Hello,

We build picking cells for parcel warehouses and want our own floor-mounted six-axis robot arm, with a suction tool that lifts packets out of totes. We expect to need 1,000 a year.

Reach is 905 mm from the base axis to the wrist centre. Payload is 7 kg, tool included. The packets themselves weigh up to 2 kg; later tools will use the rest. The base must turn through at least 300°. We need 225°/s or more at the three main axes and 340°/s at the wrist. Some customers will do light assembly, so please return to a taught point within ±0.05 mm. The arm must hold its load when power fails. Fitters set it down with a small hoist, so keep arm and tool below 60 kg.

It bolts to our floor plate: four M10 threads on a 160 mm square, with 6 mm pins at (84, 66) and (-84, -66) mm from the centre. The tool face is ISO 9409-1-31.5-4-M5. Our cabinet holds the drives and gives 200 V three-phase, 1.5 kW; its cable ends in a 72-way plug, size 16B. Three ejectors on the floor draw 0.7 bar of vacuum through 6 mm tubes. Later tools need air at 0.2 to 0.39 MPa for three double-acting cylinders, and ten signal wires, at the forearm.

The halls are dry but full of cardboard dust: IP40, and an outside that wipes clean.

The works cost, without cabinet, should stay below 9,000 euros. Our manufacturing partner machines, welds, paints and assembles in house. It buys castings of every kind, forgings, extrusions, mouldings, sheet work, printed parts and electronics from regular suppliers.

Please send us a proposal.

Regards,
Cell engineering

## Design

**What the picks ask of the joints**

The shoulder axis stands 30 mm ahead of the base axis. An upper arm of 445 mm and a forearm of 430 mm, offset by 20, then give 30 + 445 + 430.5 = 905 mm.

The usual steady case is the arm stretched out level with the tool hanging. The payload asks 7 × 9.81 × 0.875 = 60 N m of J2. The links add about 100 N m by estimate, so J2 must hold 160 N m. J3 sees 7 × 9.81 × 0.43 = 30 N m, and about 27 more from the forearm.

**Gearing without play**

A planetary gear with 3 arcminutes of play would let the wrist wander 0.8 mm at 905 mm, where ±0.05 is allowed. All six joints therefore take strain wave units, each with its own crossed roller bearing. AC servos with spring-applied brakes and absolute encoders drive them.

| Axis | Motor | Total ratio | Lasting / peak N m | °/s |
|---|---|---|---|---|
| J1 | 750 W | 101 | 153 / 395 | 285 |
| J2 | 750 W | 100 | 178 / 433 | 252 |
| J3 | 400 W | 100 | 87 / 204 | 303 |
| J4 | 150 W | 80 | 17 / 53 | 379 |
| J5 | 100 W | 80 | 17 / 43 | 379 |
| J6 | 80 W | 50 | 7 / 23 | 606 |

J1 carries no steady load on a level floor; its torque goes into acceleration. J4 and J5 hold a 2 kg packet at the cups with the tool level: 2 × 9.81 × 0.322 = 6.3 N m, plus about 1 for the tool. The tool's stem stands 35 mm off J6, which asks at most 7 × 9.81 × 0.035 = 2.4 N m there.

**One ear carries, the other feeds cables**

The upper arm hangs between two ears. A bearing in each is the obvious layout, but then the harness must squeeze past one of them. Short of a crash, J1 cannot put more than its peak of 395 N m sideways into J2, and the size 32 unit's bearing takes 580. So the left ear carries the arm alone, and the right one is an open duct for the wires.

The J2 motor sits on the axis, in the arm's barrel, and reaches into the open right ear. A belt stage would add pulleys and a motor plate to the barrel, where the harness crosses. The price is a short 750 W motor, 104 mm long, built to order. The left ear is solid round its steel hub and has two gussets down into the walls.

**A narrow elbow and wrist**

On the J3 axis, motor and gear would take 118 + 46 = 164 mm of the 186 mm width, leaving no room for a support bearing and the harness. The motor therefore lies 170 mm down the arm and drives by a 1:1 belt. A ball bearing on a hollow steel trunnion supports the other side, and the wires pass through it. J5 repeats this with its motor 100 mm behind the axis. J4's motor lies lengthwise in the neck, beside the wires, and J6's is inside the wrist.

Motor plates slide in slots to tension the belts. They are laser-cut flat steel, as are four of the pulleys' six loose rims; J3's two are turned. Pulleys are turned from 6061 and their grooves milled.

**Hollow housings at a thousand a year**

Welded links would need many parts and a lot of filler under the paint. Pressure die casting needs costly dies for seven housings, and its slides cannot form the closed hollows of base and shoulder. Sand casting in A356 with cores can, and the cost aim settles it. Walls run from 11 mm in the base to 4 in the neck, with 1.5° of draft and 1.5 mm of stock on machined faces. Aluminium also keeps the arm within the hoist's limit.

ABS covers, 2.5 mm thick, close the ears, arm, fork and elbow. One moulding serves both sides of the fork.

**Wires that twist, tubes that swing**

The harness rises through an acetal tube on J1, crosses J2 in a 290 mm loop, and runs straight along J4 for 283 mm. There 270° gives 270 / 0.283 = 954° a metre; the data pairs are rated for 1,125. Three double valves in the neck and a ten-way socket on the fork serve later tools.

The vacuum tubes stay outside, in a 21 mm corrugated hose with enough slack for J1 to J5; beyond its mouth the bare tubes wind round the stem for J6. Three 6 mm tubes inside the arm would crowd out the wires. They feed two 28 mm bag cups and one 24 mm bellows cup. At 0.7 bar these pull about 98 N over their inner lips, five times a 2 kg packet's weight.

**Ends of travel**

A cast lug on the shoulder meets a steel stop on the base. The stop is made to bend before the lug yields. J2 and J3 land on urethane buffers, J5 on a rubber saddle. J4 and J6 turn through more than a full circle and have no hard stop; only the controller limits them.

**Building and reaching it again**

The J1 unit goes into the shoulder, the shoulder onto the base, and the J1 motor in from below. The upper arm drops between the ears, and the elbow slides between the cheeks. The harness is threaded before the J2 motor closes the barrel. The neck comes with its J4 drive already built, then fork, wrist, covers, tool and hose. A 4 mm pin through neighbouring links sets zero on J1 to J5.

The J1 and J4 belts lie round the harness, so changing them means drawing it back.

**Check against the brief**

The model that follows still lacks a stronger left ear, a sleeve over the outer hose and wider loops in it, sealant in the covers' screw wells, a softer J1 stop, a J4 stop and a higher J5 buffer, and all hold up its release.

- Reach: met, 905 mm.
- Payload 7 kg: met while the tool hangs, at 160 of J2's 178 N m. Held level, its centre must stay within (17 - 0.5) / 68.7 = 0.24 m of the wrist centre, or 160 mm beyond the flange; the 0.5 N m is the wrist's own weight. J2 then needs about 177 of its 178 N m, so the links' weight must be worked out and that pose tested. At this tool's cups the full load is too much; the buyer has yet to confirm that later tools keep within the 160 mm.
- 2 kg packets: met by the joints; grip on leaking bags is to be tested.
- Mass: met, 51.5 kg with tool, against 60. The hoist pulls across two of the four M8 threads in the shoulder's sides, where plain eye bolts bear least. Swivelling lifting rings therefore stand there on pads 30 mm wide, each rated for 300 kg across its thread. They come off before J1 turns, since they hang low enough to strike its stop, and push-in caps, which the model leaves out, then close all four threads. Most of the weight lies above them, so a third sling round the upper arm keeps the arm from tipping. The lift is to be tested.
- Base turn: met, 340° against 300.
- Speed: met, 252°/s at the slowest main axis and 379 at the wrist, against 225 and 340. The motors stay near 5,000 rpm or below, of 6,000.
- ±0.05 mm: to be tested.
- Holding without power: met at the joints; missed at the cups until the buyer confirms that the air valves of the cell's ejectors are of a kind that stays open without current, so that a packet hangs on while the compressed air lasts. With the payload held level, J2's brake gives 2.4 × 100 = 240 N m against 177, J3's 130 against 74 and J5's 26 against 17.
- 1.5 kW: to be tested. The motors add up to 2,230 W, so the controller must be set to limit what they draw together.
- IP40: to be tested; lip seals close J1, J2 and J4.
- Floor plate, tool face, plug and signals: met, by holes on the 160 mm square and at both pins, M5 threads on 31.5 mm, a 72-way 16B socket and ten wires. At 600 N m of tipping a foot bolt sees 600 / (2 × 0.174) = 1.7 kN, against about 22 kN of preload.
- Air: not shown. Six outlets serve three cylinders, but valves that switch at 0.2 to 0.39 MPa must still be chosen.
- Wiping clean: met on the smooth housings and covers; missed at the corrugated hose, which holds dust. The covers' screw wells would hold it too, and some are too shallow on one side for a cap, so a soft sealant that can be picked out again, not in the model yet, must fill them. A smooth coated sleeve must cover the hose; its fit under the ties has to be worked out, and its life in the tight bends is to be tested.
- 1,000 a year: open. The processes suit it, but the hours to machine 7,000 castings have to be worked out.
- 9,000 euros: not costed; quotes must be gathered before release. Sand castings, flat plates and shared pulleys and covers serve it; the motors, gear unit and belt built to order work against it.

Weak spots:

- The left ear reaches an estimated 57 MPa at J1's peak, against a fatigue limit near 60. A break would drop the arm, so ear and gussets must be thickened until the stress is 40 MPa or less with J1 and J2 at their peaks together, a margin of 60 / 40 = 1.5. That margin is missed: the stress under both peaks, and from it the thickness, has to be worked out and then tested. The mass limit leaves 8.5 kg.
- A full-speed crash into the J1 stop brings 9 kN × 0.118 m = 1,060 N m or more, most of it through J2's bearing, which is rated for 580. So the stop must be redrawn to give way between the drive's 3.4 kN and 580 / 0.118 = 4.9 kN, over a longer path. Bearing and ear must be inspected afterwards.
- J4 has no hard stop, so a fault in the controller's limits could overtwist its wires. A trailing stop that allows its 540° must be added.
- With the arm stretched upward, J2's peak plus inertia could pass the J1 bearing's 580 N m, so the controller must be set to limit acceleration there.
- At the ends of travel the outer hose bends tighter than such hose likes, and is a wearing part. Its loops must be relaid to the maker's least radius.
- The tool can be driven into the fork near the end of J5; only a controller limit could prevent it now, so a higher J5 buffer must stop the wrist first.

design.py (build123d, millimetres) builds the pieces and their assembly, and ends with product, the parts list, where each made piece names the folder of its shop programs. Its other words: bodies: what moves as one, the first standing still; joins: how the copies of a body hold; joints: a tree, each at 0 in the pose drawn; couples: gears, screws, belts and cables; order: each copy with the way it comes from, and how far; show: about six seconds of the product at work; stands: false if it is held, hung or bolted down; mounted: what a wall, door or bench holds; yearly: how many are made in a year; spec: the ratings, loads, sizes and flows of such a product; drives: what moves each axis; tools: tool points with their payload; harnesses: wires and cables with their ends, holds and runs, cut to length; tolerances: datums, sizes and fits that matter, by piece. Part 1 of 5:

FILE: design.py
"""Six-axis picking arm, 905 mm reach and 7 kg payload, with a three-cup suction tool.

Each link has a frame of its own: x forward, y to the robot's left, z along the link.
"""
import math
from bisect import bisect
from collections import namedtuple
from dataclasses import dataclass
from functools import cache
from itertools import accumulate

from build123d import *


def sin(angle):
    return math.sin(math.radians(angle))


def cos(angle):
    return math.cos(math.radians(angle))


def tan(angle):
    return math.tan(math.radians(angle))


def polar(radius, angle, centre=(0, 0)):
    return (centre[0] + radius * cos(angle), centre[1] + radius * sin(angle))


def ring(circle, count, start=0, centre=(0, 0)):
    """Points spaced evenly on a bolt circle."""
    return tuple(polar(circle / 2, start + 360 * k / count, centre) for k in range(count))


def both(*points):
    """The points and their mirror images across the first axis."""
    return tuple((a, way * b) for a, b in points for way in (1, -1))


def shifted(points, by):
    return tuple((a + by[0], b + by[1]) for a, b in points)


# ---------------------------------------------------------------- axes
J2_AHEAD, J2_HIGH, UPPER_ARM, J4_OFFSET, FOREARM, FLANGE_OUT = 30, 395, 445, 20, 430, 80
POSE = {"J1": -54, "J2": 30, "J3": 31.5, "J4": 15, "J5": 91.5, "J6": -15}
RANGE = {"J1": (-170, 170), "J2": (-100, 135), "J3": (-136, 153), "J4": (-270, 270), "J5": (-120, 120), "J6": (-360, 360)}  # the outer hose follows them all
OVERRUN = 2.5  # from the end of a range to the casting behind its buffers
J2_AT, J3_AT, J4_AT, J5_AT = (J2_AHEAD, J2_HIGH), (0, UPPER_ARM), (-J4_OFFSET, 0), (0, FOREARM)

CELL_PLATE = 12  # the foot stands on the cell's floor plate, which is left out
BASE = Pos(0, 0, CELL_PLATE) * Rot(0, 0, 180 - POSE["J1"])
SHOULDER = BASE * Rot(0, 0, POSE["J1"])
ARM = SHOULDER * Pos(J2_AHEAD, 0, J2_HIGH) * Rot(0, POSE["J2"], 0)
ELBOW = ARM * Pos(0, 0, UPPER_ARM) * Rot(0, POSE["J3"], 0)
FORK = ELBOW * Pos(-J4_OFFSET, 0, 0) * Rot(0, 0, POSE["J4"])
WRIST = FORK * Pos(0, 0, FOREARM) * Rot(0, POSE["J5"], 0)
TOOL = WRIST * Rot(0, 0, POSE["J6"])

# ---------------------------------------------------------------- shop standards
DRAFT, STOCK, PRINT, CORE_ROUND = 1.5, 1.5, 18, 3  # castings: draft, machining stock, length of core prints, fillets
LEAD, FIT, GRIP, FLOAT = 0.5, 0.02, 0.03, 0.5  # lead-in chamfer; clearance of a pilot; interference of a pressed pin; end float of a support bearing
PITCH = {3: 0.5, 4: 0.7, 5: 0.8, 6: 1, 8: 1.25, 10: 1.5, 12: 1.75}
CLEAR = {3: 3.4, 4: 4.5, 5: 5.5, 6: 6.6, 8: 9, 10: 12}
HEAD = {3: 5.5, 4: 7, 5: 8.5, 6: 10, 8: 13, 10: 16}  # ISO 4762
SINK = {3: 6.8, 4: 9}  # countersinks for ISO 10642
WASHER = {6: (12, 1.6), 10: (20, 2)}  # captive washers, ISO 10644: outside, thickness
G18, G18_PITCH = 9.728, 0.907  # ISO 228 G1/8
COVER_WALL, COVER_COVE, COVER_GAP, COVER_SEAT = 2.5, 1.3, 0.4, 3  # moulded covers: wall, inside corners, seam, plastic under a screw head
GATE_RELIEF = (20, 0.8)  # in a cover's seat, under the vestige of its gate: diameter, depth
MASTER_PIN = 4  # a gauge pin passes through two links when J1 to J5 stand at zero; J6 is gauged at the flange's pin hole

# ---------------------------------------------------------------- bought drives
# J1, J2, J4 and J6 take hat-type units, whose crossed roller bearing lies round the flexspline: that of size 32 bears a tilting moment of 580 N m.
# J3 takes a cup-type unit. The J5 unit is built to order for the fork's cheek. Inside, all are drawn alike
Gear = namedtuple("Gear", "size ratio output proud body flange length thick bearing cup hollow shaft stub out_circle out_count out_m circle count m grams")
J1_GEAR = Gear(32, 80, 112, 4, 120, 142, 48, 18, 18, 81, 36, 45, 18, 100, 12, 6, 131, 12, 5, 4500)
J2_GEAR = Gear(32, 100, 110, 1, 120, 142, 42, 12, 18, 81, 0, 19, 0, 100, 16, 5, 132, 12, 5, 3000)
J3_GEAR = Gear(25, 100, 73, 3.5, 86, 107, 46, 10, 16, 63, 0, 14, 12, 42, 8, 8, 96, 12, 4, 1500)
J4_GEAR = Gear(20, 50, 66, 4, 74, 90, 36, 20, 12, 51, 21, 30, 10, 54, 12, 4, 82, 8, 3, 1400)
J5_GEAR = Gear(17, 80, 46, 2.5, 54, 70, 26.5, 11, 9, 43, 0, 8, 8, 34, 6, 4, 62, 8, 3, 600)
J6_GEAR = Gear(14, 50, 50, 1, 58, 70, 23.5, 14, 9, 36, 0, 8, 0, 44, 8, 3, 64, 8, 3, 400)
J2_SPIGOT, J6_SPIGOT, J6_REAR_PILOT = 78, 34, 40  # centring bores in the outputs; pilot behind the J6 unit
J6_TURN = 22.5  # of the J6 unit's two bolt circles

# The 750 W and 80 W motors are short types, built to order for a robot's joints on the usual flanges.
Servo = namedtuple("Servo", "watts torque frame corners flange circle m pilot body stator brake encoder cap shaft shoulder reach sockets grams")
SERVO_750 = Servo(750, 2.4, 80, 100, 8, 90, 5, 70, 78, 62, 22, 20, 46, 19, 6.5, 18.5, "side", 2500)
SERVO_400 = Servo(400, 1.3, 60, 78, 6, 70, 4, 50, 56, 70, 28, 20, 54, 14, 5, 16, "end", 1700)
SERVO_150 = Servo(150, 0.48, 38, 52, 5, 45, 3, 30, 37, 72, 26, 16, 37, 8, 7.5, 15, "tail", 750)
SERVO_100 = Servo(100, 0.32, 38, 52, 5, 45, 3, 30, 37, 58, 26, 16, 37, 8, 7.5, 15, "tail", 620)
SERVO_80 = Servo(80, 0.25, 38, 52, 5, 45, 3, 30, 37, 48, 17, 12, 35, 8, 7.5, 14, "leads", 480)
KEY = {8: (3, 1.4), 14: (5, 2.3), 19: (6, 2.8)}  # DIN 6885: width, and depth in the hub, by shaft
END_SCREW, END_GAP = {8: 3, 14: 4, 19: 5}, 0.5  # by shaft; a shaft ends so far short of the washer that clamps its hub
LARGE_END_WASHER, SMALL_END_WASHER = (5.3, 23, 4), (3.2, 11, 2)  # on the 19 mm shafts, and on that of the J6 motor

# ---------------------------------------------------------------- belt stages, 5 mm pitch
BELT_PITCH, PITCH_LINE, BELT_BACK = 5, 0.57, 1.7
GROOVE, GROOVE_DEEP, GROOVE_TIP = 3.2, 2.2, 0.5  # 5M groove: width of its round bottom, depth, radius at the tips
# back and rim: thickness of a pulley's own rim and of its loose one, 0 on the hollow shafts; spigot: how far the loose one enters the bore
Pulley = namedtuple("Pulley", "teeth bore face back rim spigot belt")
J1_DRIVEN, J1_DRIVER = Pulley(40, 32, 11, 0, 0, 0, 10), Pulley(32, SERVO_750.shaft, 11, 1.5, 1.5, 0, 10)
J3_PULLEY = Pulley(24, SERVO_400.shaft, 10, 3.5, 1.5, 2, 9)  # its thick back keeps the belt beyond the heads of the flange and motor screws
J4_DRIVEN, WRIST_PULLEY = Pulley(24, 20, 8, 0, 0, 0, 6), Pulley(15, SERVO_100.shaft, 7, 1, 2.5, 0, 6)
RIM_PROUD, RIM_FLARE, STUB_SEAT = 2, 10, 2  # rims stand over the teeth, and lean away from the belt; hollow pulleys sit this deep on their shaft
TAKE_UP, J1_TAKE_UP = (1, 1), (3.5, 1.5)  # a motor plate slides so far toward slack and toward tight
J1_CENTRES, J3_CENTRES, J4_CENTRES, J5_CENTRES = 69.7, 170, 33, 100  # belts of 320, 460, 165 and 275; the 165 is made to order

# ---------------------------------------------------------------- base
BASE_R, BASE_TOP, BASE_WALL, BOX_WALL = 107, 196, 11, 9
BASE_RIBS, RIB_THICK = (0, 60, 105, 255, 300), 8  # under the deck
WAIST_R, WAIST_FROM, WAIST_TO = 98, 50, 60
FOOT, FOOT_CORNER, FOOT_THICK, FOOT_SEAT = 188, 14, 20, 16
FOOT_HOLES, FOOT_BOLT = both((80, 80), (-80, 80)), 30  # four M10 bolts on a 160 square go into the cell's floor plate
FOOT_PIN, FOOT_PINS = 6, ((84, 66), (-84, -66))  # H7, for a round and a diamond pin in the floor plate
J1_MASTER_AT, CLAMP_RING = (-74, -24), 2  # mastering hole; steel rings under the output screws of J1 and J3
BOX_END, BOX_HALF, BOX_TOP = -170, 52, 185  # connector box
BOX_WINDOW = (40, 16, 166)  # half width, from, to
DECK_UNDER, DECK_TOP, DECK_BORE, J1_FACE = 143, 157.5, 84, 155
FLOOR_OPEN, FLOOR_RECESS, FLOOR_PLATE = 86, 7, 4
FLOOR_OUTLINE = ((90, 50), (50, 90), (-50, 90), (-92, 49), (-165, 49), (-165, -49), (-92, -49), (-50, -90), (50, -90), (90, -50))
FLOOR_SCREWS = (*ring(186, 4, 45), *both((-158, 30)))
FLOOR_SADDLES = ((-108, 33), (-62, 33))
J1_MOTOR_AT, J1_PLATE_SEAT, J1_PLATE = (-J1_CENTRES, 0), 120, 5
J1_PLATE_SCREWS, J1_PULL_AT = both((-36, 56), (-54, 48)), (-115, 0)  # a spring balance hooks into the last through the rear window
REAR_PLATE, REAR_SCREWS = 4, tuple((y, z) for y in (-46, 46) for z in (14, 92, 172))
SOCKET_AT, SOCKET_CUTOUT, SOCKET_PITCH = (17, 72), (35, 86), (32, 103)  # size 16B bulkhead housing
AIR_INLETS = ((-22, 28), (-22, 46))
CELLS_AT, CELL_D, CELL_LONG = ((-11, 96), (-29, 96)), 14.5, 50.5
EARTH_AT, EARTH_WASHER = (-29, 62), (4.3, 8, 0.5)  # DIN 6798 A
BASE_EARTH_AT, BASE_EARTH_SEAT, EARTH_BOSS, FLOOR_EARTH_AT = (-125, -33), 24, 12, (-132, -14)  # on a boss in the connector box, and on the bottom plate
TERMINAL_AT, TERMINAL_WASHER = (-150, -37), (5.3, 10, 0.6)  # outside earth terminal, on the connector box
BOARD_AT, BOARD_SIZE, BOARD_HOLES, BOARD_SPACER, BOARD_THICK = (0, 148), (70, 32), ((-30, 0), (30, 0)), 6, 1.6
STOP_AT, STOP_ENDS, STOP_WIDE, STOP_HIGH = -123, (-47, 13), 60, 27  # the ends from its dowel
STOP_FOOT, STOP_POST, STOP_SCREWS, STOP_SEAT = 10, 12, both((0, 20)), 6  # the last is the steel under the screws' heads
BLADE_THICK, BLADE_HIGH, BLADE_ROOT = 16, 12, 5.5  # it stands out from the post toward the J1 axis; the last is a radius
STOP_OVERRUN, STOP_DOWEL = 1, 10  # the blade's flanks lie flat on the lug so many degrees past the range; a dowel takes the shear
SMALL_BUFFER = (16, 12, 3)  # urethane pads on the J1 stop
BUFFER_D, BUFFER_HIGH, BUFFER_STUD, BUFFER_STUD_LONG = 25, 5, 4, 6  # screw-in buffers at both ends of J2 and J3
Tube = namedtuple("Tube", "outside bore collar long seat seat_long")  # cable tubes; the seat centres them
J1_TUBE, J4_TUBE, TUBE_COLLAR, TUBE_PLAY = Tube(29, 22, 52, 98, J1_GEAR.hollow, 6), Tube(18, 15.5, 36, 68, 18, 8), 3, 0.1
J1_TUBE_SCREWS = ring(44, 3, 90)

# ---------------------------------------------------------------- shoulder
# Rows: height, back, front, half width, fullness behind, fullness ahead, shear.
SHOULDER_FOOT = 197.5
SHOULDER_ROWS = ((SHOULDER_FOOT - 5, -107, 107, 107, 2, 2, 0), (222, -107, 107, 107, 2, 2, 0), (262, -104, 99, 106.5, 2.1, 2.2, 0),
                 (305, -93, 85, 105.5, 2.6, 3.1, 0), (350, -76, 98, 105, 3.3, 3.8, 0), (395, -59, 111, 104, 4, 4, 0),
                 (435, -52, 112, 104, 4, 4, 0), (477, -52, 112, 104, 4, 4, 0))
SHOULDER_WALL, EAR_GAP, EAR_SEAT, EAR_RIM = 9, 59.5, 70, 88
SEAL_LAND, SEAL_LAND_D = 58, 155  # the machined face in the right ear on which the dust seal runs
SADDLE = ((140, 211, 0), (56, 292, 105), (-30, 300, 120), (-140, 274.5, 0))  # floor of the scoop between the ears
SCOOP_COVE, SCOOP_BLEND = 14, 12  # radii from its floor into the ears, and into the skin
SCOOP_HALF, SCOOP_LEAN, SCOOP_ARCH = 56, 10, (385, 40)  # its half width under the gap and the lean of its sides; height and radius of the arch in which the blend runs out
GAP_R = 83  # of the gap for the upper arm's barrel
EAR_SEAM = ((125, 395, 0), (72, 336, 45), (-28, 336, 45), (-85, 405, 0))  # lower edge of the covers
EAR_SCREWS = ((30, 454), (79, 362), (-37, 371))
EAR_WINDOW, EAR_DUCT, J2_MASTER_AT = 105, 132, polar(59, 120)  # the last from the J2 axis
# The left ear carries the arm alone: it is solid round the output hub, and two gussets run from there down into the walls
EAR_GUSSETS = ((-95, 240, 0), (-15, 345, 20), (-15, J2_HIGH, 0), (35, J2_HIGH, 0), (35, 325, 20), (80, 240, 0), (130, 240, 0), (130, 500, 0), (-95, 500, 0))
J1_SEAT, SHOULDER_FLOOR, SHOULDER_BORE = J1_FACE + J1_GEAR.length, 224, 114
LUG_REACH, LUG_HALF, LUG_LOW, LUG_HIGH = 125, 8.5, 202, 216  # the stop lug's tip
LUG_TAPER, LUG_SLOPE, LUG_EDGE, LUG_BLEND = 8, 26, 4, 6  # angles of its flanks and its top; radii on its edges and at its root
EYE_HOLES, EYE_PAD, EYE_SEAT, EYE_SHANK = ((6, 236), (-17, 236)), 30, 109, 15  # for the lifting rings, which come off before J1 turns; push-in caps, left out here, then close all four threads
HAND_HOLE_D, SHOULDER_EARTH_AT = 44, (-60, -30)
HUB_FLANGE, HUB_THICK, HUB_BORE, HUB_SPIGOT = 109, 6, 24, 4  # J2 output hub

# ---------------------------------------------------------------- upper arm
ARM_ROWS = ((0, -77, 77, 49, 5, 5, 0), (40, -77, 72, 49, 5, 5, 0), (80, -78, 61, 49, 5, 5, 0.1), (125, -79, 50, 50, 5, 5, 0.3),
            (165, -80, 45, 57, 5, 5, 0.45), (203, -81, 44, 78, 5.5, 5.5, 0.53), (240, -80, 44, 91.5, 6, 6, 0.53), (290, -78, 48, 93, 6, 6, 0.4),
            (340, -76, 57, 93, 6, 6, 0.2), (400, -73, 68, 93, 6, 6, 0), (445, -72, 72, 93, 6, 6, 0), (517, -72, 72, 93, 6, 6, 0))
ARM_WALL, ROOF_WALL, ROOF_TOP = 7, 4.5, 326
BARREL_R, BARREL_HALF, BARREL_ROOM = 80, 56.5, 70
J2_FACE, WEB_MOTOR, WEB_BACK = 57, 6, 0
CHEEK_GAP, CHEEK_FLOOR, CHEEK_SEAT, CHEEK_RIM = 55.5, 61.5, 62, 68
CHEEK_PAD = ((-70, 312, 0), (-28, 312, 4), (-4, 380, 4), (-4, 430, 0), (-70, 430, 0))  # in the right cheek; it feeds the bosses from the rim
ARM_SEAM = (231, -0.53)  # lower edge of the covers: height on the link's axis, slope
ARM_SCREWS = ((63, 447), (-63, 447), (34, 227), (-69, 296))
CHEEK_WINDOW = ((25, 221, 6), (37, 285, 20), (56, 410, 40), (56, 501, 55), (-56, 501, 55), (-62, 330, 20), (-58, 265, 6))
J3_LEAN = 2.5  # of the belt's line behind the link's axis
J3_MOTOR_AT, J3_PLATE = polar(J3_CENTRES, -90 - J3_LEAN, J3_AT), 4
J3_PLATE_SCREWS = ((-53, 303), (-42, 324), (27, 324), (38, 305))
J3_RELIEF, J3_RELIEF_D, J3_RELIEF_AT = 60.5, 72, polar(10, 62, J3_MOTOR_AT)  # milled into the cheek's floor behind the motor's flange
CHEEK_SADDLES, WEB_SADDLE, WEB_SADDLE_TURN = ((-36, 322), (-14, 380)), 59, 17  # the last on a radius and at an angle
HUB_BOARD, HUB_HOLES, ARM_HUB_AT = (56, 22), ((-24, 0), (24, 0)), (22, 352)  # encoder hub
ARM_EARTH_AT, J3_MASTER_AT = (-47, 368), (0, 48)  # the last from the J3 axis
ARM_BUFFER_AT = (146, 170)  # the sections between which the buffers of J2's forward end lie, on the front wall
ARM_HOSE_AT, SHOULDER_HOSE_AT = 182, 240  # hose saddles
Trunnion = namedtuple("Trunnion", "bearing flange thick spigot circle m bore seat end")
J3_TRUNNION = Trunnion((50, 65, 7), 88, 4, 66, 77, 4, 40, CHEEK_SEAT, 45)  # bearing 6810

# ---------------------------------------------------------------- elbow and neck
ELBOW_R, ELBOW_HALF, ELBOW_WALL, NECK_WALL = 73, 52, 5.5, 4
CHAMFER_HIGH, CHAMFER_FROM, CREASE = 10, 32, 4  # the long chamfers, and the radius on their edges
NECK_FROM, NECK_TO, NECK_BELLY = 111, 291, (45, 33)
J3_FACE, ELBOW_WEB, ELBOW_FLANGE, ELBOW_PORT = CHEEK_SEAT + J3_GEAR.thick - J3_GEAR.length, 16, 14, 44
CAP_RIM, CAP_WINDOW, CAP_SCREWS = -52, (62, 46), ((-39, 0), (39, 0))
TIE_SCREWS, TIE_SEAT = shifted(both((36.5, 39.5), (-36.5, 39.5)), J4_AT), NECK_FROM + 30  # on bosses in the neck's rear corners
TIE_LONG, TIE_THREAD = 45, 24
TIE_BOSS, TIE_WAY, TIE_PLUG = 12.5, 13, 4.5  # the screws and their key pass through holes in the front wall, which caps then close
NECK_DOWEL, NECK_DOWELS = 5, both((38, 25))
NECK_FRONT, NECK_BOSS = 11, 14  # front wall, and length of the bosses at the rear
J4_FACE, J4_PLATE, J4_SPACER = NECK_TO - NECK_FRONT + J4_GEAR.length - J4_GEAR.thick, 3, 25
J4_LEAN = 23  # of the belt's line toward the left, which leaves the motor room to slide beside the belly
J4_MOTOR_AT, J4_POSTS = polar(J4_CENTRES, J4_LEAN), tuple(polar(36, 85 + 80 * k) for k in range(4))
ELBOW_GAUGE, ELBOW_EARTH_AT, J4_MASTER_AT = 28, (-2, -35), (-42, -26)  # the first is bored with the J3 pilot, and centres the set-up for the bearing seat
VALVE_AT, VALVE_SIZE = (-J4_OFFSET, 194), (38, 22, 62)
VALVE_PORTS, VALVE_SCREWS = (*((x, z) for x in (-7, 7) for z in (-13, 0, 13)), (12, 25)), ((0, -25), (0, 25))
NECK_WINDOW, VALVE_PLATE_EDGE, VALVE_PLATE, NECK_PAD = (-50, 10, 128, 254), (-58, 18, 120, 262), 1.5, 46.5  # service window on the right: x and z from and to
VALVE_PLATE_SCREWS = ((J4_AT[0], 124), *((J4_AT[0] + way * 34, z) for z in (190, 248) for way in (1, -1)))
ELBOW_HUB_AT = (-J4_OFFSET - 34, 0)
# The forearm folds flat onto the upper arm, so a rail carries its two hose saddles clear of the right cheek
RAIL_AT, RAIL_PAD, RAIL_FOOT, RAIL_SCREWS = 230, 3, (24, 36), both((0, 10))  # on a pad of the neck's top
RAIL_OUT, RAIL_WIDE, RAIL_BACK, RAIL_SADDLES = 120, 22, 202, ((-190, 90), (-15, 125))  # the last: places along it, and their angles
RAIL_THICK, RAIL_BEND, RAIL_KNEE, RAIL_DROP, RAIL_SLOPE = 4, 8, 36, 22, 30

# ---------------------------------------------------------------- fork and wrist
FORK_FROM, FORK_HIGH, FORK_R = 293.5, 54, 50
FORK_GAP, FORK_SEAT, FORK_RIM, FORK_HALF, FORK_EDGE = 37.5, 43, 47, 69, 8
FORK_CAST_GAP = FORK_GAP - STOCK  # the nose sleeve runs close between the cheeks, so their inner faces are milled
FORK_ROOM = (48, 304.5, 357)  # half height, from, to
BRIDGE, BRIDGE_WINDOW, BRIDGE_PLATE, BRIDGE_SCREWS = 363, (62, 54), (86, 62, 2), both((37, 22), (-37, 22))
BRIDGE_NOTCH = (9, 28)  # in both ends of the plate, for the rim of the wrist's barrel
J5_STOP, J5_BUFFER, J5_BUFFER_SCREWS = RANGE["J5"][1] + 1.5, (64, 32, 15.5), both((0, 9))  # the nose lands on a flank of this saddle
FORK_SCREWS = ((27, 461), (-27, 461), (45, 300), (-45, 300))
J4_SCREWS = tuple(p for p in ring(J4_GEAR.out_circle, J4_GEAR.out_count, 15) if abs(p[1]) < 20)
J5_FACE, J5_LEAN, J5_PLATE = FORK_SEAT + J5_GEAR.thick - J5_GEAR.length, 15, 3
J5_MOTOR_AT = polar(J5_CENTRES, J5_LEAN - 90, J5_AT)
J5_PLATE_SCREWS, FORK_SADDLE, FORK_EARTH_AT = ((-5, 367), (42, 367)), (0, 369), (-3, 21.5)
USER_SOCKET_AT, USER_SOCKET_SEAT = (0, 315), 53
J5_TRUNNION = Trunnion((35, 47, 7), 64, 3, 48, 56, 3, 27, FORK_SEAT, 28.5)  # bearing 6807
WRIST_R, WRIST_HALF, WRIST_WALL, WRIST_ROOM, WRIST_SEAT = 48, 35.5, 5, (-25, 21.5), 24  # the last under the J5 output screws
WRIST_GAUGE, J5_MASTER_AT = 20, (-40, 0)  # the first is bored with the J5 pilot, and centres the set-up for the bearing seat
NOSE_D, NOSE_END, NOSE_BORE, ADAPTER_THICK, ADAPTER_SPIGOT = 71, 41, 55, 5, 2
J6_FACE = NOSE_END + ADAPTER_THICK + J6_GEAR.length
SLEEVE_D, SLEEVE_GAP, SLEEVE_END, SLEEVE_PLAY = 73, 0.3, 67.5, 0.4  # the barrel over the J6 unit: outside, seam, front face, room in its bores
# A stay on the barrel holds the hose's mouth beside the fork, so that only the bare tubes wind round the stem
MOUTH_AT, STAY_THICK, STAY_BEND, STAY_WIDE, STAY_FOOT = (-95, -90, 55), 3, 3.5, 14, (30, 17, 30)  # the foot: half width, from, to
STAY_SCREWS = tuple(polar(32.5, angle) for angle in (225, 270, 315))
OUTER_HOSE, HOSE_BORE, VACUUM_TUBE = 21, 15, 6
FLANGE_D, FLANGE_CIRCLE, FLANGE_RECESS, FLANGE_PIN = 40, 31.5, 20, 5  # ISO 9409-1-31.5-4-M5

# ---------------------------------------------------------------- suction tool
PLATE_THICK, PLATE_ROUND, STEM_AT = 6, 42, (-35, 0)
STEM_FOOT, STEM_FOOT_THICK, STEM, STEM_END = 24, 9, 15, 267
STEM_SCREWS = ((-3.5, -3.5), (3.5, 3.5))
BLOCK_THICK, BLOCK_CORNER, BOSS_D, BOSS_LONG, CUP_CIRCLE, CUP_TURN = 8, 12, 23, (29, 21, 29), 52, 45
CUPS_AT = ring(CUP_CIRCLE, 3, CUP_TURN)
CUP_END, STRAP_AT, STRAP_WIDE = 322, 178, 16

# ---------------------------------------------------------------- axial lip seals against dust
Seal = namedtuple("Seal", "bore outside seat high")  # pressed into a recess as deep as its seat; the lip runs on a machined face
J1_DUST, J2_DUST, J4_DUST = Seal(190, 200, 3.5, 5.5), Seal(142, 152, 3.5, 5.5), Seal(88, 92, 2, 5)
SEAL_GRIP, SEAL_LIP = 0.3, 0.6  # oversize of its outside; thickness of its lip

# ---------------------------------------------------------------- cable holders
BUS, ENCODER_AMPS = ("+5V", "GND", "BAT", "SD_A", "SD_B", "SCREEN"), 0.08  # the encoders' bus, by pin; what one encoder draws
BRACKET_THICK, BRACKET_BEND, BRACKET_FOOT, BRACKET_TONGUE, BRACKET_HOLES = 2, 2, (15, 20), 12, both((10, 5))
BRACKET_LONG, BRACKET_SHORT, BRACKET_SHOULDER = 42, 28, 9
TWIST_BRACKET_SIZE = (80, 30)  # tongue and foot of the one that hangs into the elbow, beside the J4 axis
TWIST_BRACKET_HOLES = shifted(BRACKET_HOLES, (TWIST_BRACKET_SIZE[1] - BRACKET_FOOT[0], 0))
SADDLE_SIZE, SADDLE_PAD = (14, 9, 7), 0.5  # tie saddles: length, width, height; height of their pads


# ================================================================ shapes
WAYS = {"+X": Vector(1, 0, 0), "-X": Vector(-1, 0, 0), "+Y": Vector(0, 1, 0), "-Y": Vector(0, -1, 0), "+Z": Vector(0, 0, 1), "-Z": Vector(0, 0, -1)}
SIDES = (("+Y", 1), ("-Y", -1))
CENTRE = ((0, 0),)


def spot(side, level, at=(0, 0)):
    """A point at that level along the side's axis; at gives the other two coordinates in their order."""
    place = list(at)
    place.insert("XYZ".index(side[1]), level)
    return Vector(*place)


def facing(side, level, at=(0, 0), turn=0):
    """A plane there that looks to that side, its x axis at an angle from the first of the other two."""
    return Plane(spot(side, level, at), spot(side, 0, polar(1, turn)), WAYS[side])


def inset(points, by):
    """A polygon with each edge moved inward; corner radii follow."""
    turn = math.copysign(1, sum(p[0] * q[1] - q[0] * p[1] for p, q in zip(points, (*points[1:], points[0]))))
    moved = []
    for k, (a, b, *radius) in enumerate(points):
        before, here, after = Vector(points[k - 1][:2]), Vector(a, b), Vector(points[(k + 1) % len(points)][:2])
        u, v = (here - before).normalized(), (after - here).normalized()
        step = Vector(-u.Y - v.Y, u.X + v.X) * (turn * by / (1 + u.dot(v)))
        convex = math.copysign(1, u.cross(v).Z * turn)
        moved.append((a + step.X, b + step.Y, *(max(r - by * convex, 0.5) if r else 0 for r in radius)))
    return tuple(moved)


def outline(side, level, points, radius=0):
    """A closed wire through corners (a, b) or (a, b, radius)."""
    corners, ends, edges = [spot(side, level, p[:2]) for p in points], [], []
    for k, here in enumerate(corners):
        u, v = (corners[k - 1] - here).normalized(), (corners[(k + 1) % len(corners)] - here).normalized()
        r, half = points[k][2] if len(points[k]) > 2 else radius, u.get_angle(v) / 2
        ends.append((here + u * (r / tan(half)), here + (u + v).normalized() * (r / sin(half) - r), here + v * (r / tan(half)), r))
    for k, (first, middle, last, r) in enumerate(ends):
        if (first - ends[k - 1][2]).length > 1e-6:
            edges.append(Edge.make_line(ends[k - 1][2], first))
        if r:
            edges.append(Edge.make_three_point_arc(first, middle, last))
    return Wire(edges)


def oblong(a0, a1, b0, b1, radius=0):
    return ((a0, b0, radius), (a1, b0, radius), (a1, b1, radius), (a0, b1, radius))


def centred(size, radius=0, at=(0, 0)):
    return oblong(at[0] - size[0] / 2, at[0] + size[0] / 2, at[1] - size[1] / 2, at[1] + size[1] / 2, radius)


def prism(side, start, end, points, draft=0):
    """An outline carried from one level to another, narrowing by its draft."""
    if not draft:
        return Solid.extrude(Face(outline(side, start, points)), spot(side, end - start))
    return Solid.make_loft([outline(side, start, points), outline(side, end, inset(points, abs(end - start) * tan(draft)))], ruled=True)


def parted(points, half):
    """An outline in the parting plane y = 0, drafted to both sides."""
    narrow = inset(points, half * tan(DRAFT))
    return Solid.make_loft([outline("+Y", -half, narrow), outline("+Y", 0, points), outline("+Y", half, narrow)], ruled=True)


def section_of(profile, plane=Plane.XY):
    """A half section (radius, height) about the plane's normal."""
    return Face(Wire.make_polygon([plane.from_local_coords((r, 0, z)) for r, z in profile]))


def turned(profile, plane=Plane.XY):
    return Solid.revolve(section_of(profile, plane), 360, Axis(plane.origin, plane.z_dir))


def rod(side, start, end, d, at=(0, 0), draft=0):
    """A round boss or core from one level to another, narrowing by its draft."""
    long = (end - start) * sum(WAYS[side])
    return turned(((0, 0), (d / 2, 0), (d / 2 - abs(long) * tan(draft), long), (0, long)), facing(side, start, at, 17))


def section(z, back, front, half, full_back, full_front, shear, rise):
    """The outline of a sculpted link at z: a superellipse, drafted from y = 0; rise climbs its round end."""
    mid, deep, steps, fine = (back + front) / 2, (front - back) / 2, 20, []
    slope = tan(DRAFT) * min(1, max(full_back, full_front) - 2)
    for k in range(361):
        n = full_front if k < 180 else full_back
        v = (1 - rise ** n) ** (1 / n) * sin(k / 2) ** (2 / n) if 0 < k < 360 else 0
        u = math.sqrt(max(max(1 - v ** n, 0) ** (2 / n) - rise ** 2, 0)) * (deep - slope * half * v) * ((k < 180) - (k > 180))
        fine.append(Vector(mid + u, half * v, z - shear * u))
    run = [0, *accumulate((b - a).length for a, b in zip(fine, fine[1:]))]
    spots = [(bisect(run, s := run[-1] * k / steps) - 1, s) for k in range(1, steps)]
    points = [fine[0], *(fine[i] + (fine[i + 1] - fine[i]) * ((s - run[i]) / (run[i + 1] - run[i])) for i, s in spots), fine[-1]]
    ways = [Vector(-slope, way, shear * slope).normalized() * (run[-1] / steps) for way in (1, -1)]
    return Wire([Edge.make_spline([Vector(p.X, way * p.Y, p.Z) for p in points], [Vector(w.X, way * w.Y, w.Z) for w in ways],
                                  parameters=list(range(steps + 1)), scale=False) for way in (1, -1)])


def row_at(rows, z):
    """The row at z, on curves that pass through the given rows and never overshoot them."""
    rates = [[(v - u) / (b[0] - a[0]) for u, v in zip(a, b)] for a, b in zip(rows, rows[1:])]
    slopes = [rates[0], *([2 * p * q / (p + q) if p * q > 0 else 0 for p, q in zip(a, b)] for a, b in zip(rates, rates[1:])), rates[-1]]
    k = min(max(bisect([r[0] for r in rows], z) - 1, 0), len(rows) - 2)
    h = rows[k + 1][0] - rows[k][0]
    t = (z - rows[k][0]) / h
    return [(1 + 2 * t) * (1 - t) ** 2 * a + t * (1 - t) ** 2 * h * p + t * t * (3 - 2 * t) * b + t * t * (t - 1) * h * q
            for a, b, p, q in zip(rows[k], rows[k + 1], slopes[k], slopes[k + 1])]


@cache
def limb(rows, axis, wall=0, start=None):
    """A sculpted link lofted through its rows and closed round the joint at height axis; with a wall, the room inside it."""
    start, radius = rows[0][0] if start is None else start, rows[-1][0] - axis - wall
    count = round((axis - start) / 16)
    levels = [(start + (axis - start) * k / count, 0) for k in range(count)]
    levels += [(axis + radius * sin(a), sin(a)) for a in (0, 11, 22, 33, 43, 53, 62, 70, 77, 84)]
    outlines = []
    for z, rise in levels:
        (_, back, front, half, *form), below, above = row_at(rows, z), row_at(rows, z - 1), row_at(rows, z + 1)
        thick = [wall * math.hypot(1, (above[i] - below[i]) / 2) for i in (1, 2, 3)]
        outlines.append(section(z, back + thick[0], front - thick[1], half - thick[2], *form, rise))
    return Solid.make_loft(outlines)


# ================================================================ machined features
@dataclass(frozen=True)
class Feature:
    """Cut from one side, between the face at level mouth and level floor."""
    name: str
    side: str
    mouth: float
    floor: float

    @property
    def depth(self):
        return abs(self.mouth - self.floor)

    def planes(self):
        return [facing(self.side, self.mouth, p, 23) for p in self.at]


@dataclass(frozen=True)
class Bore(Feature):
    """A round seat, recess or faced ring; a fit is finished to H7 and has a lead-in."""
    d: float
    at: tuple = CENTRE
    fit: bool = False
    over: float = 4

    def solids(self):
        r, lead = self.d / 2, LEAD * self.fit
        profile = [(0, -self.depth), (r, -self.depth), *([(r, -lead), (r + lead, 0)] if lead else []), (r + lead, self.over), (0, self.over)]
        return [turned(profile, plane) for plane in self.planes()]


@dataclass(frozen=True)
class BackFace(Bore):
    """A face on the far side of a wall, cut through its bore."""
    through: float = 0
    over: float = 0


@dataclass(frozen=True)
class Flat(Feature):
    """A flat face or pocket within an outline."""
    points: tuple

    def solids(self):
        return [prism(self.side, self.floor, self.mouth, self.points)]


@dataclass(frozen=True)
class Drilled(Feature):
    """A drilled hole; a blind one ends in the drill's point, and sink is the diameter of a countersink."""
    d: float
    at: tuple
    blind: bool = False
    reamed: bool = False
    sink: float = 0

    def solids(self):
        r, deep = self.d / 2, self.depth + (not self.blind) * 0.5
        mouth = ((r, r - self.sink / 2), (self.sink / 2 + 2, 2)) if self.sink else ((r, 2),)
        return [turned(((0, -deep - self.blind * r / tan(70)), (r, -deep), *mouth, (0, 2)), plane) for plane in self.planes()]


@dataclass(frozen=True)
class Tapped(Feature):
    """A thread, drawn at its major diameter; a blind one is drilled three pitches deeper."""
    m: float
    at: tuple
    blind: bool = True
    fine: float = 0

    @property
    def pitch(self):
        return self.fine or PITCH[self.m]

    @property
    def core(self):
        return round((self.m - self.pitch) * 20) / 20

    def solids(self):
        r, core, deep = self.m / 2, self.core / 2, self.depth + 3 * self.pitch
        end = [(0, -deep - core / tan(70)), (core, -deep), (core, -self.depth), (r, -self.depth)] if self.blind else [(0, -self.depth - 0.5), (r, -self.depth - 0.5)]
        return [turned((*end, (r, 2), (0, 2)), plane) for plane in self.planes()]

    def threads(self):
        return [{"male": False, "d": self.m, "pitch": self.pitch, "from": list(spot(self.side, self.mouth, p)), "to": list(spot(self.side, self.floor, p))} for p in self.at]


@dataclass(frozen=True)
class Oblique(Tapped):
    """Threads square to sloping faces; at holds a plane on each."""

    def planes(self):
        return list(self.at)


def machine(features):
    """Takes the features out of the part that is being built, one after the other."""
    for feature in features:
        add(feature.solids(), mode=Mode.SUBTRACT)


def threads_of(features):
    return [thread for feature in features if isinstance(feature, Tapped) for thread in feature.threads()]


OPEN = oblong(-260, 260, -260, 600)  # a face that is cut right across


# ================================================================ castings
# Each is its outer body, less its core, less its machined features. All are parted at y = 0.
def wedge(start, end, half, wide=300):
    """The slab between two levels of z that leaves stock on both, drafted from the parting."""
    return parted(oblong(-wide, wide, start - STOCK - half * tan(DRAFT), end + STOCK + half * tan(DRAFT)), half)


def softened(solid):
    """A core's edges are rounded, so that the casting has fillets."""
    return solid.fillet(CORE_ROUND, [edge for edge in solid.edges() if edge.bounding_box().size.Y < 0.01 and abs(edge.center().Y) > 1])


def on_slot(ends, share, y, draft=DRAFT):
    """A plane on the drafted floor of a gap, that share of the way along one of its edges; an outer wall's draft is negative."""
    a, b = (spot("+Y", 0, p) for p in ends)
    along = (b - a).normalized()
    up = Vector(along.Z, 0, -along.X) * math.copysign(1, -along.X)
    normal = up * cos(draft) - Vector(0, math.copysign(1, y) * sin(draft), 0)
    return Plane(a + (b - a) * share + up * (abs(y) * tan(draft)) + Vector(0, y, 0), along, normal)


def corner_boss(start, end, d, at, toward):
    """An upright boss that is carried on from its hole into the nearest walls."""
    return prism("+Z", start, end, centred([d + abs(v) for v in toward], d / 2, (at[0] + toward[0] / 2, at[1] + toward[1] / 2)))


def saddle_pad(back, z):
    return rod("-X", back + 2.5, back - SADDLE_PAD - STOCK, SADDLE_SIZE[0] + 1.5, (0, z), 5)


def saddle_seat(back, z, wall):
    """The face of a pad on a link's back, and the thread for its hose saddle."""
    return (Bore("pad of a hose saddle", "-X", back - SADDLE_PAD - STOCK, back - SADDLE_PAD, SADDLE_SIZE[0] + 3, ((0, z),), over=1),
            Tapped("hose saddle", "-X", back - SADDLE_PAD, back + wall + 0.5, 4, ((0, z),), blind=False))


def gate_relief(side, rim, place):
    d, deep = GATE_RELIEF
    return Bore("relief for the cover's gate", side, rim, rim - deep * sum(WAYS[side]), d, (place,), over=1)


def buffer_threads(seats, wall):
    return Oblique("buffers", "+Z", wall, 0, BUFFER_STUD, tuple(seats), blind=False)


@cache
def base_body():
    with BuildPart() as body:
        revolve(section_of(((0, -8), (WAIST_R, -8), (WAIST_R, WAIST_FROM), (BASE_R, WAIST_TO), (BASE_R, BASE_TOP + 8), (0, BASE_TOP + 8))))
        reach, ridge = FOOT / 2, FOOT / 2 + 2.5
        foot = prism("+Z", -8, FOOT_THICK + 8, ((ridge, 0), (reach, reach, FOOT_CORNER), (-reach, reach, FOOT_CORNER), (-ridge, 0), (-reach, -reach, FOOT_CORNER), (reach, -reach, FOOT_CORNER)))
        add(foot & turned(((0, -9), (140, -9), (140, FOOT_THICK - 4), (0, FOOT_THICK + 6))))
        add(parted(oblong(BOX_END - 2 * STOCK, -60, -9, BOX_TOP + 2 * STOCK, 5), BOX_HALF))
        add(wedge(0, BASE_TOP, BASE_R + 1), mode=Mode.INTERSECT)
    return body.part


@cache
def base_core():
    inner, waist, under, (half, low, high) = BASE_R - BASE_WALL, WAIST_R - BASE_WALL, DECK_UNDER - STOCK, BOX_WINDOW
    with BuildPart() as core:
        add(softened(parted(oblong(BOX_END + 13, -60, -PRINT, BOX_TOP - 12, 5), BOX_HALF - BOX_WALL)))
        add(parted(oblong(BOX_END - PRINT, -100, low, high, 4), half))
        add(rod("+Z", under, BASE_TOP, 2 * BASE_R), mode=Mode.SUBTRACT)
        revolve(section_of(((0, -PRINT - 2), (FLOOR_OPEN, -PRINT + 4), (FLOOR_OPEN, 16), (waist, 22), (waist, WAIST_FROM + 3), (inner, WAIST_TO + 3), (inner, under), (inner - 5, under + 5),
                            (68, under + 5), (62, under), (DECK_BORE / 2 - STOCK, under), (DECK_BORE / 2 - STOCK, DECK_TOP + STOCK), (62, DECK_TOP + STOCK), (66, DECK_TOP - 1),
                            (inner - 5, DECK_TOP - 1), (inner, DECK_TOP + 4), (inner, BASE_TOP - 14), (inner - 5, BASE_TOP - 8), (inner - 5, BASE_TOP + PRINT - 4), (0, BASE_TOP + PRINT + 2))))
        rib = prism("+Y", -RIB_THICK / 2, RIB_THICK / 2, ((70, under + 8), (70, under - 4), (waist - 2, 24), (waist + 4, 24), (inner + 4, WAIST_TO + 5), (inner + 4, under + 8)))
        add([rib.rotate(Axis.Z, angle) for angle in BASE_RIBS], mode=Mode.SUBTRACT)
        add([rod("+Z", J1_PLATE_SEAT - STOCK, DECK_TOP - 2, 15, p) for p in J1_PLATE_SCREWS], mode=Mode.SUBTRACT)
        add([prism("+Z", -PRINT - 5, 20, centred((18, 30), 4, (x, y + math.copysign(6, y)))) for x, y in FLOOR_SCREWS[4:]], mode=Mode.SUBTRACT)
        add(corner_boss(BASE_EARTH_SEAT - STOCK, BASE_EARTH_SEAT + 14, EARTH_BOSS, BASE_EARTH_AT, (0, -20)), mode=Mode.SUBTRACT)
    return core.part

BASE_CUTS = (
    Flat("mounting face", "-Z", -6, 0, OPEN),
    Flat("recess for the bottom plate", "-Z", -1, FLOOR_RECESS, inset([(*p, 11) for p in FLOOR_OUTLINE], -0.5)),
    Bore("seats of the motor plate", "-Z", J1_PLATE_SEAT - STOCK, J1_PLATE_SEAT, 18, J1_PLATE_SCREWS, over=1),
    Bore("seat of the earth screw", "-Z", BASE_EARTH_SEAT - STOCK, BASE_EARTH_SEAT, 18, (BASE_EARTH_AT,), over=1),
    Tapped("earth screw", "-Z", BASE_EARTH_SEAT, BASE_EARTH_SEAT + 9, 4, (BASE_EARTH_AT,)),
    BackFace("seats of the foot bolts", "-Z", FOOT_SEAT, FOOT_SEAT + 6, 70, ring(274, 4, 45)),
    Drilled("foot holes", "-Z", 0, FOOT_THICK, CLEAR[10], FOOT_HOLES),
    Drilled("foot pins", "-Z", 0, 9, FOOT_PIN, FOOT_PINS, blind=True, reamed=True),
    Tapped("bottom plate screws", "-Z", FLOOR_RECESS, FLOOR_RECESS + 7.5, 4, FLOOR_SCREWS),
    Bore("rim", "+Z", BASE_TOP + STOCK, BASE_TOP, 2 * BASE_R + 1),
    Bore("seat of the dust seal", "+Z", BASE_TOP, BASE_TOP - J1_DUST.seat, J1_DUST.outside, over=1),
    Bore("deck", "+Z", DECK_TOP + STOCK, DECK_TOP, 132, over=1),
    Bore("J1 pilot", "+Z", DECK_TOP, J1_FACE, J1_GEAR.output, fit=True, over=1),
    Bore("deck bore", "+Z", J1_FACE, DECK_UNDER - 2, DECK_BORE, over=1),
    BackFace("underside of the deck", "+Z", DECK_UNDER + CLAMP_RING, DECK_UNDER - 4, J1_GEAR.out_circle + 14, through=DECK_BORE),
    Flat("seat of the stop", "+Z", BOX_TOP + 5, BOX_TOP, oblong(BOX_END - 20, STOP_AT + STOP_ENDS[1] + 1.5, -70, 70)),
    Drilled("J1 output screws", "+Z", J1_FACE, DECK_UNDER, CLEAR[J1_GEAR.out_m], ring(J1_GEAR.out_circle, J1_GEAR.out_count, 15)),
    Tapped("motor plate screws", "+Z", DECK_TOP, J1_PLATE_SEAT, 6, J1_PLATE_SCREWS, blind=False),
    Tapped("stop screws", "+Z", BOX_TOP, BOX_TOP - 13, 8, shifted(STOP_SCREWS, (STOP_AT, 0)), blind=False),
    Drilled("stop dowel", "+Z", BOX_TOP, BOX_TOP - 13, STOP_DOWEL + GRIP, ((STOP_AT, 0),), reamed=True),
    Tapped("earth terminal", "+Z", BOX_TOP, BOX_TOP - 13, 5, (TERMINAL_AT,), blind=False),
    Drilled("J1 mastering hole", "+Z", DECK_TOP, DECK_UNDER + 3, MASTER_PIN, (J1_MASTER_AT,), reamed=True),
    Flat("face of the connector box", "-X", BOX_END - 5, BOX_END, OPEN),
    Tapped("connector plate screws", "-X", BOX_END, BOX_END + 8, 4, REAR_SCREWS),
)


def make_base():
    with BuildPart() as base:
        add(base_body())
        add(base_core(), mode=Mode.SUBTRACT)
        machine(BASE_CUTS)
    return base.part


def ear_zone(way, by, lift=0, draft=DRAFT):
    """All that a shoulder cover replaces; by moves its lower edge up."""
    points = inset((*EAR_SEAM, (-85, 520, 0), (125, 520, 0)), by)
    return prism("+Y", way * (EAR_RIM + lift), way * 125, points, draft)


SHOULDER_BACK = round(row_at(SHOULDER_ROWS, SHOULDER_HOSE_AT)[1] - 0.5, 1)  # under the hose saddle
EAR_SLOT, REAR_SLOPE = (*SADDLE, (-140, 500, 0), (140, 500, 0)), [p[:2] for p in SADDLE[-2:]]
GAP_FLOOR = J2_HIGH - GAP_R
ARM_GAP = ((-135, GAP_FLOOR, 0), (J2_AHEAD + GAP_R, GAP_FLOOR, GAP_R), (J2_AHEAD + GAP_R, 495, 0), (-135, 495, 0))
EAR_MASTER = shifted((J2_MASTER_AT,), J2_AT)
EYE_FACE = oblong(EYE_HOLES[1][0] - EYE_PAD / 2, EYE_HOLES[0][0] + EYE_PAD / 2, EYE_HOLES[0][1] - EYE_PAD / 2, EYE_HOLES[0][1] + EYE_PAD / 2, EYE_PAD / 2)
HAND_HOLE = on_slot(REAR_SLOPE, 0.26, -22, 0)  # opens the way to the harness's tie and the earth screw
SHOULDER_BUFFERS = [on_slot(REAR_SLOPE, share, y, 0) for share, y in ((0.44, 12), (0.3, 33))]


def scoop(wall=0):
    """The hollow between the ears, with coves along its floor. It closes in an arch, which the gap for the arm then opens."""
    high, radius = SCOOP_ARCH
    sides = [(way * (SCOOP_HALF + wall + (GAP_FLOOR - z) * tan(SCOOP_LEAN)), z, r) for way, z, r in ((1, 150, 0), (1, high, radius), (-1, high, radius), (-1, 150, 0))]
    hollow = (prism("+Y", -120, 120, inset(EAR_SLOT, -wall)) & prism("+X", -160, 160, sides)).solid()
    return hollow.fillet(SCOOP_COVE + wall, [edge for edge in hollow.edges() if abs(edge.center().Y) > 1 and edge.bounding_box().max.Z < GAP_FLOOR])


def stop_lug():
    def across(x):
        half, high = LUG_HALF + (LUG_REACH - x) * tan(LUG_TAPER), LUG_HIGH + (LUG_REACH - x) * tan(LUG_SLOPE)
        crown, r = half * tan(DRAFT), LUG_EDGE + 0.5
        return outline("+X", x, ((0, LUG_LOW - crown, 0), (half, LUG_LOW, r), (half, high, r), (0, high + crown, 0), (-half, high, r), (-half, LUG_LOW, r)))
    lug = Solid.make_loft([across(BASE_R - 9), across(LUG_REACH)], ruled=True)
    return lug.fillet(LUG_EDGE, lug.faces().sort_by(Axis.X)[-1].edges())


def seam(part):
    """The edges along which the last step meets the faces that were there before."""
    return [edge for edge in part.edges(Select.NEW) if edge.length > 0.01]


@cache
def shoulder_body():
    with BuildPart() as body:
        add(limb(SHOULDER_ROWS, J2_HIGH))
        add(scoop(), mode=Mode.SUBTRACT)
        fillet(seam(body), SCOOP_BLEND)
        add(stop_lug())
        fillet(seam(body), LUG_BLEND)
        add(wedge(SHOULDER_FOOT, 2 * J2_HIGH, BASE_R + 1), mode=Mode.INTERSECT)
        add(saddle_pad(SHOULDER_BACK, SHOULDER_HOSE_AT))
        add([prism(side, way * (EYE_SEAT - 10), way * (EYE_SEAT + STOCK), inset(EYE_FACE, -10 * tan(15)), 15) for side, way in SIDES])
        add([ear_zone(way, STOCK, STOCK, -DRAFT) for _, way in SIDES], mode=Mode.SUBTRACT)
    return body.part


@cache
def shoulder_prints():
    windows = [rod("+Y", way * (EAR_SEAT + STOCK), way * (EAR_RIM + PRINT + 6), EAR_WINDOW + 1, J2_AT, DRAFT) for _, way in SIDES]
    foot = turned(((0, SHOULDER_FOOT - PRINT - 2), (SHOULDER_BORE / 2, SHOULDER_FOOT - PRINT + 2), (SHOULDER_BORE / 2, SHOULDER_FLOOR + 2), (0, SHOULDER_FLOOR + 2)))
    land = rod("+Y", EAR_GAP + 1, J2_FACE - STOCK, J2_GEAR.output + 2, J2_AT, 10)  # the J2 unit's output is screwed to it
    track = rod("+Y", -SEAL_LAND - 2.5, STOCK - SEAL_LAND, SEAL_LAND_D + 5, J2_AT, 45)  # its slope leads the dust seal's lip in
    return (*windows, foot, prism("+Y", -EAR_GAP, EAR_GAP, ARM_GAP).cut(land, track))


@cache
def shoulder_core():
    ears = oblong(-150, 150, GAP_FLOOR - SHOULDER_WALL, 500)
    with BuildPart() as core:
        add(limb(SHOULDER_ROWS, J2_HIGH, SHOULDER_WALL, SHOULDER_FLOOR))
        add(scoop(SHOULDER_WALL), mode=Mode.SUBTRACT)
        add(prism("+Y", -EAR_GAP - SHOULDER_WALL, EAR_SEAT + STOCK, ears), mode=Mode.SUBTRACT)
        add(prism("+Y", EAR_GAP, 110, EAR_GUSSETS), mode=Mode.SUBTRACT)
        fillet([edge for edge in seam(core) if edge.bounding_box().min.Y > EAR_SEAT], CORE_ROUND)
        add([ear_zone(way, STOCK, STOCK, -DRAFT) for _, way in SIDES], mode=Mode.SUBTRACT)
        add([rod("+Y", way * EAR_GAP, way * 110, 12, p) for _, way in SIDES for p in EAR_SCREWS], mode=Mode.SUBTRACT)
        add(rod("+Y", -EAR_GAP, -110, 12, EAR_MASTER[0]), mode=Mode.SUBTRACT)
        add([prism("+Y", way * (EYE_SEAT - 24), way * 110, oblong(-28, 17, 210, EYE_HOLES[0][1] + 11, 6)) for _, way in SIDES], mode=Mode.SUBTRACT)
        add(rod("+Y", 50, EAR_SEAT + 4, J2_SPIGOT - 2 * STOCK, J2_AT))
        add(rod("-Y", -50, -EAR_GAP - SHOULDER_WALL - 0.5, EAR_DUCT, J2_AT))
        add(rod("-Y", -EAR_GAP, -EAR_SEAT - 4, EAR_WINDOW - 1, J2_AT))
        add(turned([p[:2] for p in oblong(0, HAND_HOLE_D / 2, -SHOULDER_WALL - 3, 3)], HAND_HOLE))
        add(shoulder_prints())
    return core.part


SHOULDER_CUTS = (
    Bore("underside", "-Z", SHOULDER_FOOT - 5, SHOULDER_FOOT, 2 * BASE_R + 6, over=1),
    Bore("J1 pilot", "-Z", SHOULDER_FOOT, J1_SEAT, J1_GEAR.flange, fit=True, over=1),
    Tapped("J1 flange screws", "-Z", J1_SEAT, SHOULDER_FLOOR, J1_GEAR.m, ring(J1_GEAR.circle, J1_GEAR.count, 15), blind=False),
    *(cut for side, way in SIDES for cut in (
        Flat("seat of the cover", side, way * 112, way * EAR_RIM, (*EAR_SEAM, (-85, 520, 0), (125, 520, 0))),
        Flat("seat of the lifting ring", side, way * (EYE_SEAT + 2), way * EYE_SEAT, inset(EYE_FACE, -15)),
        gate_relief(side, way * EAR_RIM, (J2_AHEAD, J2_HIGH + 74)),
        Tapped("cover screws", side, way * EAR_RIM, way * (EAR_RIM - 9), 4, EAR_SCREWS),
        Tapped("lifting ring", side, way * EYE_SEAT, way * (EYE_SEAT - EYE_SHANK - 2), 8, EYE_HOLES))),
    Bore("seat of the output hub", "+Y", EAR_RIM, EAR_SEAT, HUB_FLANGE + 1, (J2_AT,), over=1),
    Bore("J2 bore", "+Y", EAR_SEAT, J2_FACE - 2, J2_SPIGOT, (J2_AT,), fit=True, over=1),
    BackFace("land for the J2 output", "+Y", J2_FACE, J2_FACE - 4, J2_GEAR.output + 4, (J2_AT,), through=J2_SPIGOT),
    BackFace("land for the dust seal", "-Y", -SEAL_LAND, 4 - SEAL_LAND, SEAL_LAND_D + 3, (J2_AT,), through=EAR_WINDOW - 1),
    Drilled("J2 output screws", "+Y", EAR_SEAT, J2_FACE - STOCK, CLEAR[J2_GEAR.out_m], ring(J2_GEAR.out_circle, J2_GEAR.out_count, 0, J2_AT)),
    Drilled("J1 mastering hole", "-Z", SHOULDER_FOOT, SHOULDER_FLOOR, MASTER_PIN, (J1_MASTER_AT,), reamed=True),
    Drilled("J2 mastering hole", "-Y", -EAR_RIM, -EAR_GAP - SHOULDER_WALL - 1, MASTER_PIN, EAR_MASTER, reamed=True),
    *saddle_seat(SHOULDER_BACK, SHOULDER_HOSE_AT, SHOULDER_WALL + 1.5),
    Tapped("earth screw", "+Z", SHOULDER_FLOOR, SHOULDER_FLOOR - 9, 4, (SHOULDER_EARTH_AT,)),
    buffer_threads(SHOULDER_BUFFERS, SHOULDER_WALL),
)


def make_shoulder():
    with BuildPart() as shoulder:
        add(shoulder_body())
        add(shoulder_core(), mode=Mode.SUBTRACT)
        machine(SHOULDER_CUTS)
    return shoulder.part


def arm_front(z):
    """The upper arm's front edge in the parting plane, on the section at z."""
    _, back, front, *_, shear = row_at(ARM_ROWS, z)
    return (front, z - shear * (front - back) / 2)


def arm_seam(x):
    return ARM_SEAM[0] + ARM_SEAM[1] * x


ARM_COVERED = ((110, arm_seam(110)), (110, 560), (-120, 560), (-120, arm_seam(-120)))


def arm_zone(way, by, lift=0, draft=DRAFT):
    """All that an arm cover replaces; by moves its lower edge up."""
    return prism("+Y", way * (CHEEK_RIM + lift), way * 115, inset(ARM_COVERED, by), draft)


def folded(x, z, angle):
    """Where a point of the forearm lies in the upper arm, at that angle of J3."""
    return (x * cos(angle) + z * sin(angle), UPPER_ARM - x * sin(angle) + z * cos(angle))


def at_height(line, z):
    (x0, z0), (x1, z1) = line
    return (x0 + (x1 - x0) * (z - z0) / (z1 - z0), z)


# The floor of the gap between the cheeks is a roof that the folded forearm just clears.
ROOF_FRONT = [folded(x, z, RANGE["J3"][1] + OVERRUN) for x, z in zip(NECK_BELLY, (NECK_FROM, NECK_TO))]
ROOF_BACK = [folded(-ELBOW_R, z, RANGE["J3"][0] - OVERRUN) for z in (0, NECK_TO)]
ROOF = (at_height(ROOF_FRONT, 215), at_height(ROOF_FRONT, ROOF_TOP), at_height(ROOF_BACK, ROOF_TOP), at_height(ROOF_BACK, 228))
ARM_SLOT = (*ROOF, (ROOF[-1][0], 538), (96, 538), (96, ROOF[0][1]))
ARM_HUB_SCREWS = tuple((ARM_HUB_AT[0] + b, ARM_HUB_AT[1] + a) for a, b in HUB_HOLES)
ARM_BACK = round(row_at(ARM_ROWS, ARM_HOSE_AT)[1], 1)  # under the hose saddle
FRONT_BUFFERS = [on_slot([arm_front(z) for z in ARM_BUFFER_AT], 0.5, y, -DRAFT) for y in (-13, 13)]
ROOF_BUFFERS = [on_slot(ROOF[k:k + 2], share, y) for k, share in ((0, 0.5), (2, 0.62)) for y in (-15, 15)]
J2_BRACKET = facing("-Y", WEB_BACK, polar(52, -73), -73)


def on_plane(plane, points, side):
    """Points of a plane, in the two coordinates of that side."""
    return tuple(tuple(v for k, v in enumerate(plane.from_local_coords(p)) if k != "XYZ".index(side[1])) for p in points)


@cache
def arm_body():
    edge = BARREL_HALF + STOCK
    with BuildPart() as body:
        add(limb(ARM_ROWS, UPPER_ARM))
        add(saddle_pad(ARM_BACK, ARM_HOSE_AT))
        add(turned(((0, -edge), (BARREL_R, -edge), (BARREL_R + edge * tan(DRAFT), 0), (BARREL_R, edge), (0, edge)), facing("+Y", 0, turn=-90)))
        add([arm_zone(way, STOCK, STOCK, -DRAFT) for _, way in SIDES], mode=Mode.SUBTRACT)
    return body.part


@cache
def arm_prints():
    """The cheeks' pockets with their bosses left standing, the barrel's mouths and the gap between the cheeks."""
    prints = [parted(ARM_SLOT, CHEEK_GAP)]
    for side, way in SIDES:
        lands = J3_PLATE_SCREWS if way > 0 else (*CHEEK_SADDLES, ARM_EARTH_AT, *ARM_HUB_SCREWS)
        bosses = [rod(side, way * CHEEK_GAP, way * (CHEEK_RIM + STOCK), 13 if p in ARM_HUB_SCREWS else 17, p, 8) for p in lands]
        seat = rod(side, way * CHEEK_GAP, way * (CHEEK_SEAT + STOCK), (J3_GEAR if way > 0 else J3_TRUNNION).flange - 1, J3_AT)
        pads = [prism(side, -CHEEK_GAP, -CHEEK_SEAT - STOCK, CHEEK_PAD, DRAFT)] * (way < 0)
        prints.append(prism(side, way * CHEEK_FLOOR, way * (CHEEK_RIM + PRINT), CHEEK_WINDOW, DRAFT).cut(*bosses, seat, *pads))
    prints.append(rod("+Y", J2_FACE - J2_GEAR.length + STOCK, BARREL_HALF + PRINT, J2_GEAR.flange - 2 * STOCK, draft=DRAFT))
    prints.append(rod("-Y", -40, -BARREL_HALF - PRINT, 2 * BARREL_ROOM - 2, draft=DRAFT))
    return tuple(prints)
